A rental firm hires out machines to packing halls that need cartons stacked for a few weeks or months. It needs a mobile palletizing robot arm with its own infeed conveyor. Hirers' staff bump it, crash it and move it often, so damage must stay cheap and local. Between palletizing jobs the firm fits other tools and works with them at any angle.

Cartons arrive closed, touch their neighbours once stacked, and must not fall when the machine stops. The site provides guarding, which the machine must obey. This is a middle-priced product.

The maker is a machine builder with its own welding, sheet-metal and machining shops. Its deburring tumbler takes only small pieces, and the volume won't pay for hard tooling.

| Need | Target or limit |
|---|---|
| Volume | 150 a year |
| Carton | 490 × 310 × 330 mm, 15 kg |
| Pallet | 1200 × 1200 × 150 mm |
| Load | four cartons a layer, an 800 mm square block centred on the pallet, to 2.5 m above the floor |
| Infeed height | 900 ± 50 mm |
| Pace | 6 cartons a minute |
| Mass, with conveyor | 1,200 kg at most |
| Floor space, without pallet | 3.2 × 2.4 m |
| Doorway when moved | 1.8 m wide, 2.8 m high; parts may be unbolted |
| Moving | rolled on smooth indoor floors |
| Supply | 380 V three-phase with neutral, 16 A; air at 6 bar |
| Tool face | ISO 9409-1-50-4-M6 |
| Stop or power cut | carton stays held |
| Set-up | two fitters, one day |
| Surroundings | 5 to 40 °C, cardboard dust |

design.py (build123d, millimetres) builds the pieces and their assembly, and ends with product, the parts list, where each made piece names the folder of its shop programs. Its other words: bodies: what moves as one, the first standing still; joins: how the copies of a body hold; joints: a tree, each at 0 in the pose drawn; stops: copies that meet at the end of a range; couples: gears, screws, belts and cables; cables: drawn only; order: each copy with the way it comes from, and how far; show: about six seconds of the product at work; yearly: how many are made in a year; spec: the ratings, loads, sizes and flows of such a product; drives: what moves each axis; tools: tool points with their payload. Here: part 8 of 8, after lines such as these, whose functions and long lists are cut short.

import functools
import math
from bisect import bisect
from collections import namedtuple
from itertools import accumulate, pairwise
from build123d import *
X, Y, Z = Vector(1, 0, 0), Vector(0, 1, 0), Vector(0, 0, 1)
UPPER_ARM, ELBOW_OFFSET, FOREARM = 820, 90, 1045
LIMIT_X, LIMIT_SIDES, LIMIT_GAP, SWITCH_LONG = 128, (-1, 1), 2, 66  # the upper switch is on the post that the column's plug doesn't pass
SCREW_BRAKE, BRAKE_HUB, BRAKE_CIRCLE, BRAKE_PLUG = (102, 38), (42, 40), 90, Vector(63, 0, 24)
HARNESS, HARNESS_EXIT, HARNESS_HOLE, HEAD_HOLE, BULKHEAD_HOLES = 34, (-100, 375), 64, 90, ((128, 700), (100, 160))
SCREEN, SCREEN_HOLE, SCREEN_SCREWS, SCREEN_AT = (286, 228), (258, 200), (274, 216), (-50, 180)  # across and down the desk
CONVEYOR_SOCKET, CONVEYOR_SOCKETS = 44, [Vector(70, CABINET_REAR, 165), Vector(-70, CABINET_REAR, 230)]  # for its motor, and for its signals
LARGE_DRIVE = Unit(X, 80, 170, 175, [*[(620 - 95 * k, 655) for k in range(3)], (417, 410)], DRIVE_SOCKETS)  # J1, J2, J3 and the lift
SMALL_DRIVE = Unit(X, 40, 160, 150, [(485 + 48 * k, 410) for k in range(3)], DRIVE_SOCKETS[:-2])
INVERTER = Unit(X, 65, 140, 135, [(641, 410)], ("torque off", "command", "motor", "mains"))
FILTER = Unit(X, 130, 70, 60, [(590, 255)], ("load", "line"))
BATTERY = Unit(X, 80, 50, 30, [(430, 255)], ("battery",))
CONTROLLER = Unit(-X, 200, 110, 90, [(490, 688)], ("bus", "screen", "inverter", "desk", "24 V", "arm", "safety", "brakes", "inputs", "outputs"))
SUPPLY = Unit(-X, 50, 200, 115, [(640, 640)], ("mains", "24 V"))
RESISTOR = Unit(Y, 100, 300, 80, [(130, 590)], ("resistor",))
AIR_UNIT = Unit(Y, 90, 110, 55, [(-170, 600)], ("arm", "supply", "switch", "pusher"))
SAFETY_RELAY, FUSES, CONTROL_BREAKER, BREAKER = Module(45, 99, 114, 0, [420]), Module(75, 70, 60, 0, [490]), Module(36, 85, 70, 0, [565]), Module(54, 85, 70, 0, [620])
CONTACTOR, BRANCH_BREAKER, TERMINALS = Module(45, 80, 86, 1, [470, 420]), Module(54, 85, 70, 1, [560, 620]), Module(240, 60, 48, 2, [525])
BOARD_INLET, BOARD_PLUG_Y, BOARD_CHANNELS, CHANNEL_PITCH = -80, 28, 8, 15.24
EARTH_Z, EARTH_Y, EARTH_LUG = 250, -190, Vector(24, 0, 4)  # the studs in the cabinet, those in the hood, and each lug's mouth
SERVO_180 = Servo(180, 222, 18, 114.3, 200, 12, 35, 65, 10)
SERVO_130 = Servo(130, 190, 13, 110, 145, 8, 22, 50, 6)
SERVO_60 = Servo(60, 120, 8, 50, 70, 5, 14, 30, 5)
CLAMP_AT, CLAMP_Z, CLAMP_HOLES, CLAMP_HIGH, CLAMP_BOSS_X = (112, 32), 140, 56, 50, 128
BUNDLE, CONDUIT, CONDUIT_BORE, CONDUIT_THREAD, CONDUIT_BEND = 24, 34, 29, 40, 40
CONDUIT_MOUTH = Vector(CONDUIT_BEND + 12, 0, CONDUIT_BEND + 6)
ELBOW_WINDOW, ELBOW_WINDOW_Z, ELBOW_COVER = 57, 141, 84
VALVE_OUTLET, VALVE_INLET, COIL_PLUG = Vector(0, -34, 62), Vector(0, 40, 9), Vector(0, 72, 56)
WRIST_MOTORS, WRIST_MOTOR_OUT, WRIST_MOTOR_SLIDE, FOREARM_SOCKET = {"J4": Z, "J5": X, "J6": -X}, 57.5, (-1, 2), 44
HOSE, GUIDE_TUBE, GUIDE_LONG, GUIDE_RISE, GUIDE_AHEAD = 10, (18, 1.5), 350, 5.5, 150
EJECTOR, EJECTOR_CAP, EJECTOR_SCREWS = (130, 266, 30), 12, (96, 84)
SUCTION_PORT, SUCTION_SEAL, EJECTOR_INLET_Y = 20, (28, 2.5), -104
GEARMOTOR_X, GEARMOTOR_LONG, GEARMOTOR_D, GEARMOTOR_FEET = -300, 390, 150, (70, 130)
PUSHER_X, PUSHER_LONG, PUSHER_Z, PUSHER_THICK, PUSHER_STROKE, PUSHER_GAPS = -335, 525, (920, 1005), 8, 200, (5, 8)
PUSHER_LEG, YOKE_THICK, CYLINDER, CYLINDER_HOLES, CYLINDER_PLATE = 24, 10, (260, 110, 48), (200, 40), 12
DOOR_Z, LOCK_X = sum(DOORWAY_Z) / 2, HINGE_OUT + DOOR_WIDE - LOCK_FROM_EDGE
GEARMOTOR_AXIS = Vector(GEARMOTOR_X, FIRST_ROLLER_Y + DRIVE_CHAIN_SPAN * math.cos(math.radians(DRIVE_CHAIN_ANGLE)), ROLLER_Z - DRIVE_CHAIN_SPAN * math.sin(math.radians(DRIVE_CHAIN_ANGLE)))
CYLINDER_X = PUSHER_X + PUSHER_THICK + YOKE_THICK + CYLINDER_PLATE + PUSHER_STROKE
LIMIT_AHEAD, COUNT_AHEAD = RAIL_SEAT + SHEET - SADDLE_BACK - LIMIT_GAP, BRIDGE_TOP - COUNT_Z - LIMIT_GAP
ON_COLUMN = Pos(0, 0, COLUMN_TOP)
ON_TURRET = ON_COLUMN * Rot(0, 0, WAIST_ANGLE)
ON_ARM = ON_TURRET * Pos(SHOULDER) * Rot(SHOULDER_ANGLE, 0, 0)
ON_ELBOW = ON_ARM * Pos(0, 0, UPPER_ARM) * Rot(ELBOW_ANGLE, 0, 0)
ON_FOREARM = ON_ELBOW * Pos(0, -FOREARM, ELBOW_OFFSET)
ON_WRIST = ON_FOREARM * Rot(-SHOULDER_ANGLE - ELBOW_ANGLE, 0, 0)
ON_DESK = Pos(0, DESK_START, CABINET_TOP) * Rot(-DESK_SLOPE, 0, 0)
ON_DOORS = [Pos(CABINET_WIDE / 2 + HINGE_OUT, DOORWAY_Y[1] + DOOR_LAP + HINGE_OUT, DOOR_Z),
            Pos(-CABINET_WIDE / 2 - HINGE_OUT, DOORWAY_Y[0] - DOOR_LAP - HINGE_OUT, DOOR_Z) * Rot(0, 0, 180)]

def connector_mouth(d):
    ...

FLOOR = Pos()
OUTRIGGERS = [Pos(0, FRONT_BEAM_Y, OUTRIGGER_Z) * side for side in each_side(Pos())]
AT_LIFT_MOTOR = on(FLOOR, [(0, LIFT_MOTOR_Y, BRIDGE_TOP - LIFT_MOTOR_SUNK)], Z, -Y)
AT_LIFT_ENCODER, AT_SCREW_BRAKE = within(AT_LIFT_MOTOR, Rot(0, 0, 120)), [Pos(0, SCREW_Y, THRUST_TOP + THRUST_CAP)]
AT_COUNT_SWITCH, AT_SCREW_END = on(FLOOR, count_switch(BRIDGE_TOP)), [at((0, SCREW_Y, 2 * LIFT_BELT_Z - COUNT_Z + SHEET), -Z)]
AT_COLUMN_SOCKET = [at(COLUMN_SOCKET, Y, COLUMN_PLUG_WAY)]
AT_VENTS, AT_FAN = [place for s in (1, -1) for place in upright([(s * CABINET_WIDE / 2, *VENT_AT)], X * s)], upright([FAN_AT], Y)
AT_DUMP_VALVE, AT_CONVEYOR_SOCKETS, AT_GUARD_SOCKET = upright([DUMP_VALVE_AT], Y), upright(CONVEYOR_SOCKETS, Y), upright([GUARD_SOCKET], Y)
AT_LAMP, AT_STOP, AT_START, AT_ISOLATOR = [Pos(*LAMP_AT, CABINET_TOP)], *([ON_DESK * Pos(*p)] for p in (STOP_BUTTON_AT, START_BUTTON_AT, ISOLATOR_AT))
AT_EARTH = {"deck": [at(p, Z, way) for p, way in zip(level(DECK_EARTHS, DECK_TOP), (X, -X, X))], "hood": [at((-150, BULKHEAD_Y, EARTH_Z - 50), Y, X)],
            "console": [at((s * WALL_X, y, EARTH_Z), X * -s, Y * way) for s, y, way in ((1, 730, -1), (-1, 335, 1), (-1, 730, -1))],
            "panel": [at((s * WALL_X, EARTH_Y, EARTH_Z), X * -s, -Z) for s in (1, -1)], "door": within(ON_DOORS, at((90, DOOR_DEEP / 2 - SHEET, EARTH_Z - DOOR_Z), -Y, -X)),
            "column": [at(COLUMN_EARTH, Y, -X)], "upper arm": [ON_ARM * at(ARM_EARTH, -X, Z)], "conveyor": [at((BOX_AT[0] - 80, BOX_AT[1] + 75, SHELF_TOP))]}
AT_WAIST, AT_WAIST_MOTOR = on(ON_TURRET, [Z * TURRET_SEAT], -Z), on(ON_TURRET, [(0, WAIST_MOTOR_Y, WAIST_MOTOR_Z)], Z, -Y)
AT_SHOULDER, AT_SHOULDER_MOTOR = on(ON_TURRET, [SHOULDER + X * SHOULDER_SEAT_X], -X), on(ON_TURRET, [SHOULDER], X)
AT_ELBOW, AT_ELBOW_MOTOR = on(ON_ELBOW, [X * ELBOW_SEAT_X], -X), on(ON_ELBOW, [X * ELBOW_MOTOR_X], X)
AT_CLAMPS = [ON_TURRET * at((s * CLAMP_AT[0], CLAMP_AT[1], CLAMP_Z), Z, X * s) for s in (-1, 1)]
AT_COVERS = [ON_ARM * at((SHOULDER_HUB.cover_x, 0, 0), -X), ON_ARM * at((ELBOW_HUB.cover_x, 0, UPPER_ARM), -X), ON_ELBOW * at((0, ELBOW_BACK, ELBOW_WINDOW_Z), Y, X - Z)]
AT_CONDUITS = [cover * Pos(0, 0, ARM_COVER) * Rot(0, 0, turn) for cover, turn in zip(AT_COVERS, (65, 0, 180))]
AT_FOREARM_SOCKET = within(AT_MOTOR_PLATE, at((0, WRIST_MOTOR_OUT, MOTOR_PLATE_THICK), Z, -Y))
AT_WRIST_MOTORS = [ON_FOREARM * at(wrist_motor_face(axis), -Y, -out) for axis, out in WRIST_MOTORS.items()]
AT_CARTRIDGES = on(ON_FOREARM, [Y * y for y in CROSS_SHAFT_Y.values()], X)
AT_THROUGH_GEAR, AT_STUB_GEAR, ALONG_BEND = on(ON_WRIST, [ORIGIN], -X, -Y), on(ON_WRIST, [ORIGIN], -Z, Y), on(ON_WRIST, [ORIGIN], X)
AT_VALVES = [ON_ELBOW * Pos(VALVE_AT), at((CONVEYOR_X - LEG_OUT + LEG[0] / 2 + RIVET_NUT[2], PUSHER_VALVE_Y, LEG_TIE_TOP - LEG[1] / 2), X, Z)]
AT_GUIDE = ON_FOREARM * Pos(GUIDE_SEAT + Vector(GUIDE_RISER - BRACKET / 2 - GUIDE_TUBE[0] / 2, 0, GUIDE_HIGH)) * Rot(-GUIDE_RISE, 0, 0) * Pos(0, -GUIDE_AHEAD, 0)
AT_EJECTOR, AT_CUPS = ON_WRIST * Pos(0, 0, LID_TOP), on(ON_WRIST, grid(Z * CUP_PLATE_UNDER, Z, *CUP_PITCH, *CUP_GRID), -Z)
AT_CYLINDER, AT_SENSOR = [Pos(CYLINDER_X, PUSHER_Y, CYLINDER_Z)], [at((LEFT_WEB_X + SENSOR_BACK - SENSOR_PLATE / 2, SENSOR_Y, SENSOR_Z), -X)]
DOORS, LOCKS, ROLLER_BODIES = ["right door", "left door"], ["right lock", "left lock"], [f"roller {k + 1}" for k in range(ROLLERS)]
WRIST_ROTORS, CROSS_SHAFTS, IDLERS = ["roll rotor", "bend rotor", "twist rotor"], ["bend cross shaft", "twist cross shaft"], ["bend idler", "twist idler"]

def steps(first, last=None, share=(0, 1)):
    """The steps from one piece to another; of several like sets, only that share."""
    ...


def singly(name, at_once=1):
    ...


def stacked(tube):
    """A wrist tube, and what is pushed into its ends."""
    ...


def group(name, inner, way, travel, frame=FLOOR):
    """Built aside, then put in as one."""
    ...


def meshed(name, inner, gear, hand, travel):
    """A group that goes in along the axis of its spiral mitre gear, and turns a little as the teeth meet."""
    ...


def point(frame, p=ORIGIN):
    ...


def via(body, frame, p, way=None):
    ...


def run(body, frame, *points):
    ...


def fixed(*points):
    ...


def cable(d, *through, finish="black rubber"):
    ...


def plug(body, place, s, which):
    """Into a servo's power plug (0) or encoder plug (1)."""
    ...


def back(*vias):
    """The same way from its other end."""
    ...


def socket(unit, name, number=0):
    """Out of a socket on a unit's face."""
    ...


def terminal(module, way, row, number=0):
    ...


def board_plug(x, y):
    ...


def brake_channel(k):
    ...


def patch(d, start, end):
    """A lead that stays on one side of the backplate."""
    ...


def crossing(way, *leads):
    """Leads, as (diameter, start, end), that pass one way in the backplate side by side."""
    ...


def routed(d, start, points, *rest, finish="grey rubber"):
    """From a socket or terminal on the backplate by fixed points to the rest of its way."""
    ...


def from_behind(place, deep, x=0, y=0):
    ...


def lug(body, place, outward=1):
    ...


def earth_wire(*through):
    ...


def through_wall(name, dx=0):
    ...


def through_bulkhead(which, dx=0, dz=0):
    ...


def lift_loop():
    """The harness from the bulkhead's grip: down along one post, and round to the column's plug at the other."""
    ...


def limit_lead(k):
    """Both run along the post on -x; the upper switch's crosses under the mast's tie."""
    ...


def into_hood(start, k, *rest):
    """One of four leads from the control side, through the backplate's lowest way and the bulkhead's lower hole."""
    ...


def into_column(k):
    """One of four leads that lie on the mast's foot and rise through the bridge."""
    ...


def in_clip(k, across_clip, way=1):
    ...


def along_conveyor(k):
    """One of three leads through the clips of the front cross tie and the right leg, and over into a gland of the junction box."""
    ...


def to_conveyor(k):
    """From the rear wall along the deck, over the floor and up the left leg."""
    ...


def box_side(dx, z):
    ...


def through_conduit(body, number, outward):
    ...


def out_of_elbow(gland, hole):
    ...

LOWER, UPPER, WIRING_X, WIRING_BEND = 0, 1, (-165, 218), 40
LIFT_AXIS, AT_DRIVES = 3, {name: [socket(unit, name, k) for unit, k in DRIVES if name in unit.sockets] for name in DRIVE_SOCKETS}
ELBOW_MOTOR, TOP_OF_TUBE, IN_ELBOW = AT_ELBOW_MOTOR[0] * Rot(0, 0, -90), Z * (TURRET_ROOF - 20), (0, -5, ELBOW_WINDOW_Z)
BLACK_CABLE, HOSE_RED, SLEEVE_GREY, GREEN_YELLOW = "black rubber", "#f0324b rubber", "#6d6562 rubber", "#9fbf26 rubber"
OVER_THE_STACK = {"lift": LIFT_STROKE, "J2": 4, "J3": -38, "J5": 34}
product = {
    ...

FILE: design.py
    # Mains, 3 x 380 V with neutral and earth, in 2.5 mm2: inlet, isolator, 16 A breaker, filter, two contactors in series, terminal row. From the row each large drive (J1, J2,
    #   J3, lift; 30 A peak against the motors' 26 A) has a 2.5 mm2 feed of its own. Behind a 6 A branch breaker, in 1 mm2, the three small drives (J4, J5, J6; 10 A peak
    #   against 8.4 A) have 220 V from one phase each; behind the other the inverter (gear motor, 1.2 A) has 380 V.
    # The large drives share their DC link. What they don't take of each other's braking, 400 W on average and 14 kW at most, goes to the resistor outside the rear wall.
    # 24 V, 14.6 A, from the supply behind the control breaker, through the fuse block: controller and screen 1.1 A (fuse 2 A), safety relay with coils, dump valve and the
    #   brake board's 4.6 A (6.3 A), fan 0.4 A (1 A), valves and sensors by the terminal row 0.5 A (2 A). 3.6 V from the battery box keeps the encoders' turns in all seven drives.
    # Each servo has a power cable, which takes in its brake's pair from the brake board at the drive, and an encoder cable. The lift's pass under the column; the others run in
    #   the harness, which hangs between the mast's posts, plugs into the column, rises in it and passes J1. The grey sleeve carries J3 to J6, the valve's and vacuum switch's
    #   leads and the air; its loops are long enough for the ranges of J2 (550) and J3 (670). The wrist's six cables have a plug at the forearm's seam.
    # Controller inputs: two limit switches, count switch, carton sensor, vacuum switch, pressure switch, start button, the safety relay's state. Outputs: two valves, lamp, the
    #   inverter's run and speed, eight brake channels; the seven drives by EtherCAT. If the count switch and the lift's encoder disagree, the belt has failed and the screw's brake drops.
    # The stop button opens the safety relay. At once the dump valve vents the pusher and the drives brake; 0.5 s later the relay takes the torque off all seven drives and the
    #   inverter, drops both contactors and cuts the brake board's supply. The start button resets it, through the contactors' mirror contacts.
    # Both channels of that loop also pass the guard's socket, in series with the button: the arm runs only while the site's gate switch or scanner, on the socket's cable, closes them.
    # The ejector hangs on the vacuum valve's normally open port, ahead of the dump valve: a carton stays held after a stop, a power cut or a broken lead, and the coil releases it.
    #   If the air fails, the pressure switch has the carton set down.
    # Earth: the mains' core goes to the row's earth blocks, and from them to the backplate, the deck, the hood and the console. Each door, each side panel and the conveyor has a
    #   wire of its own, and so, in the harness, have the column and the upper arm; turret and forearm are earthed through their motors' cables.
    "cables": [
        # Mains and the drives' feeds
        cable(13, *fixed((190, 1250, 7), (190, 1080, 25), (190, 950, 130)), *back(*through_wall("mains")), *fixed((205, 762, 230), (205, 760, 600), (180, 692, 745)), from_behind(AT_ISOLATOR[0], 57, 12, 12)),
        routed(12, terminal(BREAKER, 1, UPPER), [(-165, 610, 790), (-60, 615, 830), (90, 635, 800)], from_behind(AT_ISOLATOR[0], 57, -12, -12)),
        *crossing("filter", (12, terminal(BREAKER, 1, LOWER), socket(FILTER, "line")), (12, terminal(CONTACTOR, 1, LOWER), socket(FILTER, "load")),
                  (8, terminal(CONTROL_BREAKER, 0, LOWER), socket(FILTER, "load"))),
        patch(8, terminal(CONTACTOR, 1, UPPER), terminal(CONTACTOR, 1, UPPER, 1)), patch(12, terminal(CONTACTOR, 1, LOWER, 1), terminal(TERMINALS, 5, LOWER)),
        *[patch(10, terminal(TERMINALS, 5 - k, UPPER), terminal(BRANCH_BREAKER, 1, UPPER, k)) for k in (0, 1)],
        *crossing("feeds", *[(10, terminal(TERMINALS, k, UPPER), socket(LARGE_DRIVE, "mains", k)) for k in range(4)],
                  *[(7, terminal(BRANCH_BREAKER, k, LOWER), socket(SMALL_DRIVE, "mains", k)) for k in range(3)], (8, terminal(BRANCH_BREAKER, 1, LOWER, 1), socket(INVERTER, "mains"))),
        *[patch(8, *pair) for pair in pairwise(AT_DRIVES["link"])],
        routed(10, socket(LARGE_DRIVE, "resistor"), [(195, 720, 530), (80, 755, 455)], *through_wall("resistor"), *fixed((90, 945, 490)), *back(socket(RESISTOR, "resistor"))),
        # 24 V
        patch(7, terminal(CONTROL_BREAKER, 0, UPPER), socket(SUPPLY, "mains")), patch(8, socket(SUPPLY, "24 V"), terminal(FUSES, 0, UPPER)),
        patch(5, terminal(FUSES, 0, LOWER), socket(CONTROLLER, "24 V")), patch(6, terminal(FUSES, 3, LOWER), terminal(SAFETY_RELAY, 0, LOWER)), patch(5, terminal(FUSES, 2, LOWER), terminal(TERMINALS, 9, UPPER)),
        routed(4, terminal(FUSES, 1, LOWER), [(-150, 700, 330), (-60, 785, 310), (15, 790, 305), (80, 752, 300)], from_behind(AT_FAN[0], 44)),
        # The stop: button, guard, reset, contactors with their mirror contacts, state, brake supply, dump valve, torque off
        routed(5, terminal(SAFETY_RELAY, 2, UPPER), [(-165, 420, 790), (-40, 500, 850), (110, 560, 910)], from_behind(AT_STOP[0], 46)),
        routed(5, terminal(SAFETY_RELAY, 2, UPPER), [(-150, 720, 395)], from_behind(AT_GUARD_SOCKET[0], 8)),
        cable(8, via("frame", AT_GUARD_SOCKET[0], connector_mouth(CONVEYOR_SOCKET), X), *fixed((-135, 930, 330), (-145, 1000, 120), (-150, 1110, 14), (-150, 1250, 4)), finish=BLACK_CABLE),
        routed(4, terminal(SAFETY_RELAY, 2, UPPER), [(-165, 430, 785), (-40, 525, 835), (110, 615, 855)], from_behind(AT_START[0], 46, -8)),
        *[patch(5, terminal(SAFETY_RELAY, 2, LOWER), terminal(CONTACTOR, 0, LOWER, k)) for k in (0, 1)],
        patch(4, terminal(SAFETY_RELAY, 1, UPPER), socket(CONTROLLER, "safety")), patch(6, terminal(SAFETY_RELAY, 0, UPPER), board_plug(BOARD_INLET, 0)),
        routed(4, terminal(SAFETY_RELAY, 1, LOWER), [(-150, 720, 460)], *through_wall("valve", -3), *fixed((-130, 876, 475)), via("frame", AT_DUMP_VALVE[0], COIL_PLUG, -Y)),
        *[patch(5, *pair) for pair in pairwise([*AT_DRIVES["torque off"], socket(INVERTER, "torque off")])],
        # Commands, brakes and battery
        *crossing("signals", (5, terminal(SAFETY_RELAY, 0, UPPER), AT_DRIVES["torque off"][0]), (5, socket(CONTROLLER, "bus"), AT_DRIVES["bus in"][0]),
                  (4, socket(CONTROLLER, "inverter"), socket(INVERTER, "command")), *[(4, brake_channel(k), end) for k, end in enumerate(AT_DRIVES["brake"])]),
        *[patch(4, *pair) for pair in zip(AT_DRIVES["bus out"], AT_DRIVES["bus in"][1:])], *[patch(4, *pair) for pair in pairwise([*AT_DRIVES["battery"], socket(BATTERY, "battery")])],
        patch(6, socket(CONTROLLER, "brakes"), board_plug(0, BOARD_PLUG_Y)),
        patch(6, socket(CONTROLLER, "inputs"), terminal(TERMINALS, 12, UPPER)), patch(6, socket(CONTROLLER, "outputs"), terminal(TERMINALS, 10, UPPER)),
        routed(6, socket(CONTROLLER, "screen"), [(-140, 540, 810), (-70, 610, 860)], from_behind(ON_DESK * Pos(*SCREEN_AT), 35)),
        routed(4, socket(CONTROLLER, "desk"), [(-140, 510, 800), (-20, 560, 828), (120, 620, 850)], from_behind(AT_START[0], 46, 8)),
        routed(4, socket(CONTROLLER, "desk"), [(-140, 450, 820), (100, 465, 940)], from_behind(AT_LAMP[0], 28)),
        routed(4, terminal(TERMINALS, 11, LOWER), [(-150, 720, 430)], *through_wall("valve", 3), *fixed((-110, 905, 520)), *back(socket(AIR_UNIT, "switch"))),
        # The lift: motor, encoder, screw brake, count switch and limit switches
        routed(10, AT_DRIVES["motor"][LIFT_AXIS], [(200, 385, 240), (135, 368, 172)], through_bulkhead(1, 14), *into_column(0), via("frame", FLOOR, (120, -5, 350), Z),
               via("frame", FLOOR, (99, -33, 386), (-3, -4, 0)), plug("frame", AT_LIFT_MOTOR[0], SERVO_130, 0), finish=BLACK_CABLE),
        routed(6, AT_DRIVES["encoder"][LIFT_AXIS], [(195, 362, 260), (115, 355, 172)], through_bulkhead(1), *into_column(2), via("frame", FLOOR, (84, -12, 335), Z),
               plug("frame", AT_LIFT_ENCODER[0], SERVO_130, 1), finish=BLACK_CABLE),
        into_hood(brake_channel(BOARD_CHANNELS - 1), 0, *into_column(3), *fixed((112, 20, 250)), via("frame", AT_SCREW_BRAKE[0], BRAKE_PLUG, -X)),
        into_hood(terminal(TERMINALS, 13, LOWER), 1, *into_column(1), *fixed((92, -2, 240), (70, 22, 260)), via("frame", AT_COUNT_SWITCH[0], Z * (SWITCH_LONG - COUNT_AHEAD), -Z)),
        limit_lead(0), limit_lead(1),
        # Into the harness
        *[routed(d, start, [(200, 372, 660), (158, 362, 692)], through_bulkhead(0), finish=BLACK_CABLE) for d, name in ((8, "motor"), (6, "encoder")) for k, start in enumerate(AT_DRIVES[name]) if k != LIFT_AXIS],
        routed(6, socket(CONTROLLER, "arm"), [(-140, 390, 790), (0, 365, 825), (108, 360, 790), (126, 354, 730)], through_bulkhead(0), finish=BLACK_CABLE),
        # Earth
        *[routed(4, terminal(TERMINALS, way, LOWER), points, lug("frame", stud, -1), finish=GREEN_YELLOW) for stud, way, points in (
            (AT_EARTH["console"][2], 6, [(-190, 650, 235)]), (AT_EARTH["deck"][2], 7, [(-135, 492, 130)]), (AT_EARTH["hood"][0], 8, [(-130, 385, 202), (-100, 345, 200)]))],
        routed(4, terminal(TERMINALS, 8, UPPER), [(-150, 375, 780), (0, 355, 818), (108, 352, 785), (124, 348, 730)], through_bulkhead(0), finish=GREEN_YELLOW),
        *[earth_wire(lug(door, stud), *run("frame", on_door, (20, -28, EARTH_Z - DOOR_Z - 22), (-20, -28, EARTH_Z - DOOR_Z - 18)), lug("frame", console, -1))
          for door, on_door, stud, console in zip(DOORS, ON_DOORS, AT_EARTH["door"], AT_EARTH["console"])],
        *[earth_wire(lug("frame", panel), lug("frame", deck, -1)) for panel, deck in zip(AT_EARTH["panel"], AT_EARTH["deck"])],
        earth_wire(box_side(-30, 12), lug("frame", AT_EARTH["conveyor"][0], -1)),
        earth_wire(via("column", AT_COLUMN_SOCKET[0], (0, -0.4 * HARNESS_HOLE, 45), -Y), lug("column", AT_EARTH["column"][0], -1)),
        earth_wire(via("upper arm", AT_COVERS[0], (-10, 0, -7), -Z), *run("upper arm", ON_ARM, (-196, -22, 25), (-177, -30, 42)), lug("upper arm", AT_EARTH["upper arm"][0], -1)),
        # The harness, and the arm
        lift_loop(),
        cable(HARNESS, via("column", AT_COLUMN_SOCKET[0], Z * -8, -Z), via("column", FLOOR, (HARNESS_EXIT[0], 45, 500), Z), via("column", ON_COLUMN, Z * -60, Z), via("column", ON_COLUMN, TOP_OF_TUBE, Z)),
        cable(11, via("column", ON_COLUMN, TOP_OF_TUBE, Z), via("turret", AT_CLAMPS[1], (0, 6, CLAMP_HIGH - 3), X), *run("turret", ON_TURRET, (195, 15, 140), (232, -15, 220), (232, -65, 335), (205, -115, 398)),
              plug("turret", AT_SHOULDER_MOTOR[0], SERVO_180, 0)),
        cable(7, via("column", ON_COLUMN, TOP_OF_TUBE, Z), via("turret", AT_CLAMPS[1], (0, -8, CLAMP_HIGH + 2), X), *run("turret", ON_TURRET, (190, 5, 205), (212, -15, 275)), plug("turret", AT_SHOULDER_MOTOR[0], SERVO_180, 1)),
        cable(10, via("column", ON_COLUMN, TOP_OF_TUBE, Z), via("turret", AT_CLAMPS[1], (0, 3, CLAMP_HIGH + 8), X), *run("turret", ON_TURRET, (165, 55, 260), (135, 100, 375), (95, 122, 385)),
              plug("turret", AT_WAIST_MOTOR[0], SERVO_130, 0)),
        cable(7, via("column", ON_COLUMN, TOP_OF_TUBE, Z), via("turret", AT_CLAMPS[1], (0, -5, CLAMP_HIGH - 7), X), *run("turret", ON_TURRET, (152, 22, 235), (90, 15, 320), (20, 18, 345)),
              plug("turret", AT_WAIST_MOTOR[0], SERVO_130, 1)),
        cable(BUNDLE, via("column", ON_COLUMN, TOP_OF_TUBE, Z), via("turret", AT_CLAMPS[0], (-10, 0, CLAMP_HIGH), X)),
        cable(CONDUIT, via("turret", AT_CLAMPS[0], (-10, 0, CLAMP_HIGH), X), via("turret", AT_CLAMPS[0], (10, 0, CLAMP_HIGH), X), *run("turret", ON_TURRET, (-215, 80, 175), (-305, 85, 125), (-355, -10, 110), (-320, -95, 160)),
              via("upper arm", AT_CONDUITS[0], CONDUIT_MOUTH, -X), finish=SLEEVE_GREY),
        cable(BUNDLE, *through_conduit("upper arm", 0, -1), *run("upper arm", ON_ARM, (-186, 0, 70), (-180, 0, 290), (-166, 0, 440), (-153, 0, 590), (-150, 0, 720), (-152, 0, 765), (-158, 0, 800)), *through_conduit("upper arm", 1, 1)),
        cable(CONDUIT, via("upper arm", AT_CONDUITS[1], CONDUIT_MOUTH, X), *run("upper arm", ON_ARM * Pos(0, 0, UPPER_ARM), (-222, 190, 8), (-172, 265, 135)), *run("forearm", ON_ELBOW, (-118, 185, 240)),
              via("forearm", AT_CONDUITS[2], CONDUIT_MOUTH, -X), finish=SLEEVE_GREY),
        cable(BUNDLE, *through_conduit("forearm", 2, -1), via("forearm", ON_ELBOW, IN_ELBOW, -Y)),

        cable(18, via("forearm", ON_ELBOW, IN_ELBOW, -Y), via("forearm", ON_ELBOW, (0, -65, ELBOW_WINDOW_Z), -Y), via("forearm", AT_FOREARM_SOCKET[0], connector_mouth(FOREARM_SOCKET), -X)),
        *[cable(6, via("forearm", AT_FOREARM_SOCKET[0], (dz, dx, -8), -Z), *run("forearm", ON_FOREARM, (dx, 730, dz - 50), (out.X * 36 + (out.Z > 0) * 30 * dz / 5, 690, out.Z * 20 - 25 + dz)), plug("forearm", motor, SERVO_60, which))
          for motor, out, dx in zip(AT_WRIST_MOTORS, WRIST_MOTORS.values(), (0, 9, -9)) for which, dz in ((0, 5), (1, -5))],
        cable(8, *out_of_elbow(1, 0), *run("forearm", ON_ELBOW, (30, -5, 240), (95, 62, 160), (165, 88, 70), (205, 80, 25)), plug("forearm", ELBOW_MOTOR, SERVO_130, 0)),
        cable(6, *out_of_elbow(1, 1), *run("forearm", ON_ELBOW, (34, -15, 232), (90, 66, 150), (150, 108, 60), (190, 108, 12)), plug("forearm", AT_ELBOW_MOTOR[0], SERVO_130, 1)),
        cable(HOSE, *out_of_elbow(0, 0), *run("forearm", ON_ELBOW, (0, -135, 245)), via("forearm", AT_VALVES[0], VALVE_INLET, -Y), finish=HOSE_RED),
        cable(4, *out_of_elbow(0, 1), *run("forearm", ON_ELBOW, (8, -125, 258)), via("forearm", AT_VALVES[0], COIL_PLUG, -Y)),
        cable(HOSE, via("forearm", AT_VALVES[0], VALVE_OUTLET, -Y), *run("forearm", ON_FOREARM, (15, 600, 150), (50, 330, 85)), via("wrist housing", AT_GUIDE, (-2, GUIDE_LONG / 2, 0), -Y),
              via("wrist housing", AT_GUIDE, (-2, -GUIDE_LONG / 2, 0), -Y), *run("wrist", ON_WRIST, (50, -325, 20), (35, -345, -130), (10, -240, -270)), via("gripper", AT_EJECTOR, (0, EJECTOR_INLET_Y, EJECTOR[2] + 24), -Z), finish=HOSE_RED),
        cable(4, *out_of_elbow(0, 2), *run("forearm", ON_FOREARM, (30, 880, 160), (28, 740, 172), (22, 600, 148), (57, 330, 83)), via("wrist housing", AT_GUIDE, (5, GUIDE_LONG / 2, 0), -Y),
              via("wrist housing", AT_GUIDE, (5, -GUIDE_LONG / 2, 0), -Y), *run("wrist", ON_WRIST, (57, -325, 20), (42, -345, -130), (17, -240, -270)), *run("gripper", AT_EJECTOR, (15, -110, 75), (45, 0, 55), (15, 95, 85)),
              via("gripper", AT_EJECTOR, (0, -EJECTOR_INLET_Y, EJECTOR[2] + 30), -Z), finish=HOSE_RED),
        # Air
        cable(HOSE, socket(AIR_UNIT, "supply"), *fixed((-205, 960, 540), (-215, 990, 150), (-215, 1100, 15), (-215, 1250, 5)), finish=HOSE_RED),
        cable(HOSE, socket(AIR_UNIT, "arm"), *fixed((-108, 925, 654)), *back(*through_wall("air")), *fixed((-65, 755, 720), (-45, 650, 812), (60, 470, 830), (122, 372, 755)), through_bulkhead(0), finish=HOSE_RED),
        cable(HOSE, socket(AIR_UNIT, "pusher"), *fixed((-195, 920, 535), (-190, 870, 490)), via("frame", AT_DUMP_VALVE[0], VALVE_INLET + Y * 40, -Y), via("frame", AT_DUMP_VALVE[0], VALVE_INLET, -Y), finish=HOSE_RED),
        cable(HOSE, via("frame", AT_DUMP_VALVE[0], VALVE_OUTLET, -Y),
              *fixed((-230, 885, 200), (-340, 850, 125), (-405, 700, 112), (-405, 560, 111), (-400, 100, 111), (-380, -600, 111), (-335, -850, 113), (-322, -940, 116), (-310, -1010, 60), (-330, -1120, 8), (-520, -1250, 6), (-560, -1100, 6),
                     (-470, -1130, 60), (-350, -1110, 250), (-340, -1180, 390), (-352, -1260, 440)), via("frame", AT_VALVES[1], VALVE_INLET, -Y), finish=HOSE_RED),
        *[cable(6, via("frame", AT_VALVES[1], VALVE_OUTLET + X * dx, -Y), *fixed((-300, -1085, 560), (x - 40, -1090, 700)), via("frame", AT_CYLINDER[0], (x - CYLINDER_X, CYLINDER[1] / 2, 0), -Y), finish="#e8862a rubber")
          for dx, x in ((-3, CYLINDER_X + 20), (3, CYLINDER_X + CYLINDER[0] - 30))],
        # The conveyor: a screened cable from the inverter to its motor, and one from the terminal row to its sensor and valve, each by a plug of its own
        routed(10, socket(INVERTER, "motor"), [(200, 680, 220), (110, 745, 160)], from_behind(AT_CONVEYOR_SOCKETS[0], 8), finish=BLACK_CABLE),
        routed(8, terminal(TERMINALS, 10, LOWER), [(-140, 720, 235)], from_behind(AT_CONVEYOR_SOCKETS[1], 8), finish=BLACK_CABLE),
        *[cable(d, via("frame", AT_CONVEYOR_SOCKETS[k], connector_mouth(CONVEYOR_SOCKET), X), *to_conveyor(k), *along_conveyor(k)) for k, d in enumerate((10, 8))],
        cable(9, box_side(0, 50), *fixed((160, -1540, 570), (30, -1520, 610)), via("frame", Pos(GEARMOTOR_AXIS), (240, GEARMOTOR_D / 2 + 24, 0), -X)),
        cable(4, box_side(20, 25), *fixed((205, -1490, 548), (-60, -1470, 545), (-320, -1455, 540), (-340, -1330, 490)), via("frame", AT_VALVES[1], COIL_PLUG, -Y)),
        cable(4, via("frame", AT_SENSOR[0], Z * 30, Z), *fixed((-490, -1070, 1005), (-445, -1150, 830), (-435, -1650, 802), (-425, -1748, 780)), in_clip(0, 0, -1), *fixed((-380, -1748, 530)), *along_conveyor(2))],
    "order": [
        *steps("Front beam", "Rear deck"), *steps("Outrigger block", share=(1, 2)), *steps("Earth bolt: deck", "Tube plug"),
        *[step for k, side in enumerate(OUTRIGGERS) for step in group(f"outrigger {k + 1}", steps("Outrigger", "Nut bar", (k, 2)) + steps("Outrigger block", share=(k, 4)), X, 320, side)],
        *steps("Outrigger screw", "Eye bolt"),
        *group("mast", steps("Mast foot", "Bridge bar"), Z, 100), *steps("Mast screw", "Rail screw"), *singly("Carriage", 2), *steps("Lower buffer"),
        *[step for k, side in enumerate(LIMIT_SIDES) for step in group(f"limit switch {k + 1}", steps("Limit bracket", "Switch nut: limit", (k, 2)), X * -side, 60)], *steps("Bracket screw: limit"),
        *group("column", [*steps("Column tube", "Nut screw"), *group("screw brake", steps("Thrust cap", "Brake screw"), -Z, 180), *steps("Thrust spacer"),
                           *steps("Thrust inner ring", share=(1, 2)), *steps("Thrust inner ring", share=(0, 2)), *steps("Lock nut", "Thrust housing"),
                           *group("lift motor", steps("Drive bridge", "Lift motor screw"), -Z, 260), *steps("Thrust housing screw", "Lift belt")], Z, 950),
        *steps("Carriage screw", "Upper buffer"),
        *group("hood", steps("Cabinet nose", "Bulkhead bush"), Z, 1000), *steps("Cabinet screw: hood", "Board screw"),
        *group("console", steps("Desk", "Gland nut"), Z, 1000), *steps("Cabinet screw: desk", "Connector screw: conveyor"),
        *[step for k, side in enumerate((X, -X)) for step in group(f"panel {k + 1}", steps("Side panel", "Earth stud: panel", (k, 2)), side, 60)], *steps("Panel screw"),
        *[step for k, name in enumerate(DOORS) for step in group(name, steps("Door", "Cam screw", (k, 2)), Z, 32)],
        *group("waist", [*steps("Turret", "Waist seal"), *group("waist reducer", steps("Waist reducer case", "Centre gear screw"), -Z, 100), *steps("Turret case screw: waist", "Face O-ring: foot"),
                          *group("foot", steps("Arm foot", "Stop sleeve"), -Z, 100), *steps("Waist output screw", "Foot dowel")], Z, 100),
        *steps("Foot screw"), *group("waist motor", steps("Waist stator", "Motor set screw: pinion"), Z, 100), *steps("Motor screw: waist", "Earth bolt: arm"),
        *group("elbow", steps("Elbow housing", "Grease plug: elbow"), X, 100, ON_ELBOW), *steps("Elbow output screw"),
        *group("forearm", [
            *steps("Forearm"), *group("roll unit", [*steps("Roll reducer case", "Roll hub screw"), *group("roll tube", stacked("Roll tube") + steps("Wrist key: roll hub"), Y, 200, ON_FOREARM),
                                                    *steps("Roll hub set screw")], -Y, 700, ON_FOREARM), *steps("Wrist case screw: roll", "Forearm screw"),
            *group("wrist motors", steps("Motor plate", "Wrist motor screw"), Y, 180, ON_FOREARM), *steps("Motor plate screw", "Plate bearing outer"),
            *group("roll disc", steps("Roll disc", "Roll dowel"), -Y, 200, ON_FOREARM), *steps("Wrist screw: roll disc", "Disc bearing outer"),
            *group("bend tube", stacked("Bend tube"), -Y, 760, ON_FOREARM), *steps("Bend gear shim", "Cartridge O-ring"),
            *[step for k in (0, 1) for step in meshed(f"cartridge {k + 1}", steps("Cartridge", "Wrist key: cross pulley", (k, 2)), AT_CARTRIDGES[k], -1, 110)],
            *steps("Cartridge screw", "Wrist screw: body"), *group("twist unit", steps("Twist reducer case", "Wrist key: stub gear"), -Z, 100, ON_WRIST),
            *steps("Nose ring", "Gear set screw: stub"), *meshed("through shaft", steps("Through shaft", "Wrist bearing outer: cap"), AT_THROUGH_GEAR[0], 1, 190),
            *steps("Face O-ring: cap", "Twist idler spacer"), *[step for k, name in enumerate(IDLERS) for step in group(name, steps("Idler bush", "Idler outer", (k, 2)), X, 50, ON_FOREARM)],
            *steps("Bend idler screw", "Wrist cover screw")], -Y, 80, ON_FOREARM),
        *steps("Elbow through screw"),
        *[step for k, name in enumerate(("Shoulder cover", "Elbow cover", "Rear cover")) for step in group(name.lower(), steps(name) + steps("Conduit elbow", "Conduit nut", (k, 3)), Z, 30, AT_COVERS[k])],
        *steps("Cover screw: arm", "Elbow gland"), *group("valve bracket", steps("Valve bracket", "Clinch nut M4: valve"), Z, 30, ON_ELBOW), *steps("Bracket screw: valve", "Valve screw: vacuum"),
        *group("hose guide", steps("Guide post", "Hose guide"), Z, 50, ON_FOREARM), *steps("Guide post screw", "Adapter screw"),
        *group("stem", steps("Stem flange", "Stem plate"), -Z, 50), *steps("Stem screw"), *group("suction plate", steps("Gripper lid", "Vacuum switch"), -Z, 80), *steps("Ejector screw"),
        *group("conveyor", [*steps("Conveyor leg", "Drive chain"), *group("chain guard", steps("Chain guard", "Guard end"), Z, 120), *steps("Guard screw", "Pusher screw"),
                             *group("end stop", steps("End stop", "Clinch nut M6: end stop"), Y, 60), *steps("End stop screw"),
                             *group("side guide", steps("Guide profile", "Guide rod"), -X, 160), *steps("Star knob")], -Y, 300),
        *steps("Pallet"), *singly("Carton", 4)],
    "show": [
        {"move": {"conveyor drive": 1440, "pusher": PUSHER_STROKE}, "seconds": 1},
        {"move": {"J2": 16, "J3": 17, "J5": -33, "pusher": 0}, "seconds": 1.2},
        {"move": OVER_THE_STACK, "seconds": 1.5},
        {"move": {"J1": 88, "J6": -90}, "seconds": 1.3},
        {"move": {"J1": 0, "J4": 20, "J6": 0}, "seconds": 1.2},
        {"move": {"lift": 0, "J2": 0, "J3": 0, "J4": 0, "J5": 0}, "seconds": 1.2}],
    "spec": {"grams": 950000, "volts": 380, "watts": 8000, "mates": [["Tool flange-1", "PCD 50"], ["Cup plate-1", "G1/4"]],
             "flows": [{"of": "air", "bar": 0.9, "in": point(AT_CUPS[0], Z * -7), "out": point(AT_EJECTOR, Z * 5), "bore": 4}]},
}
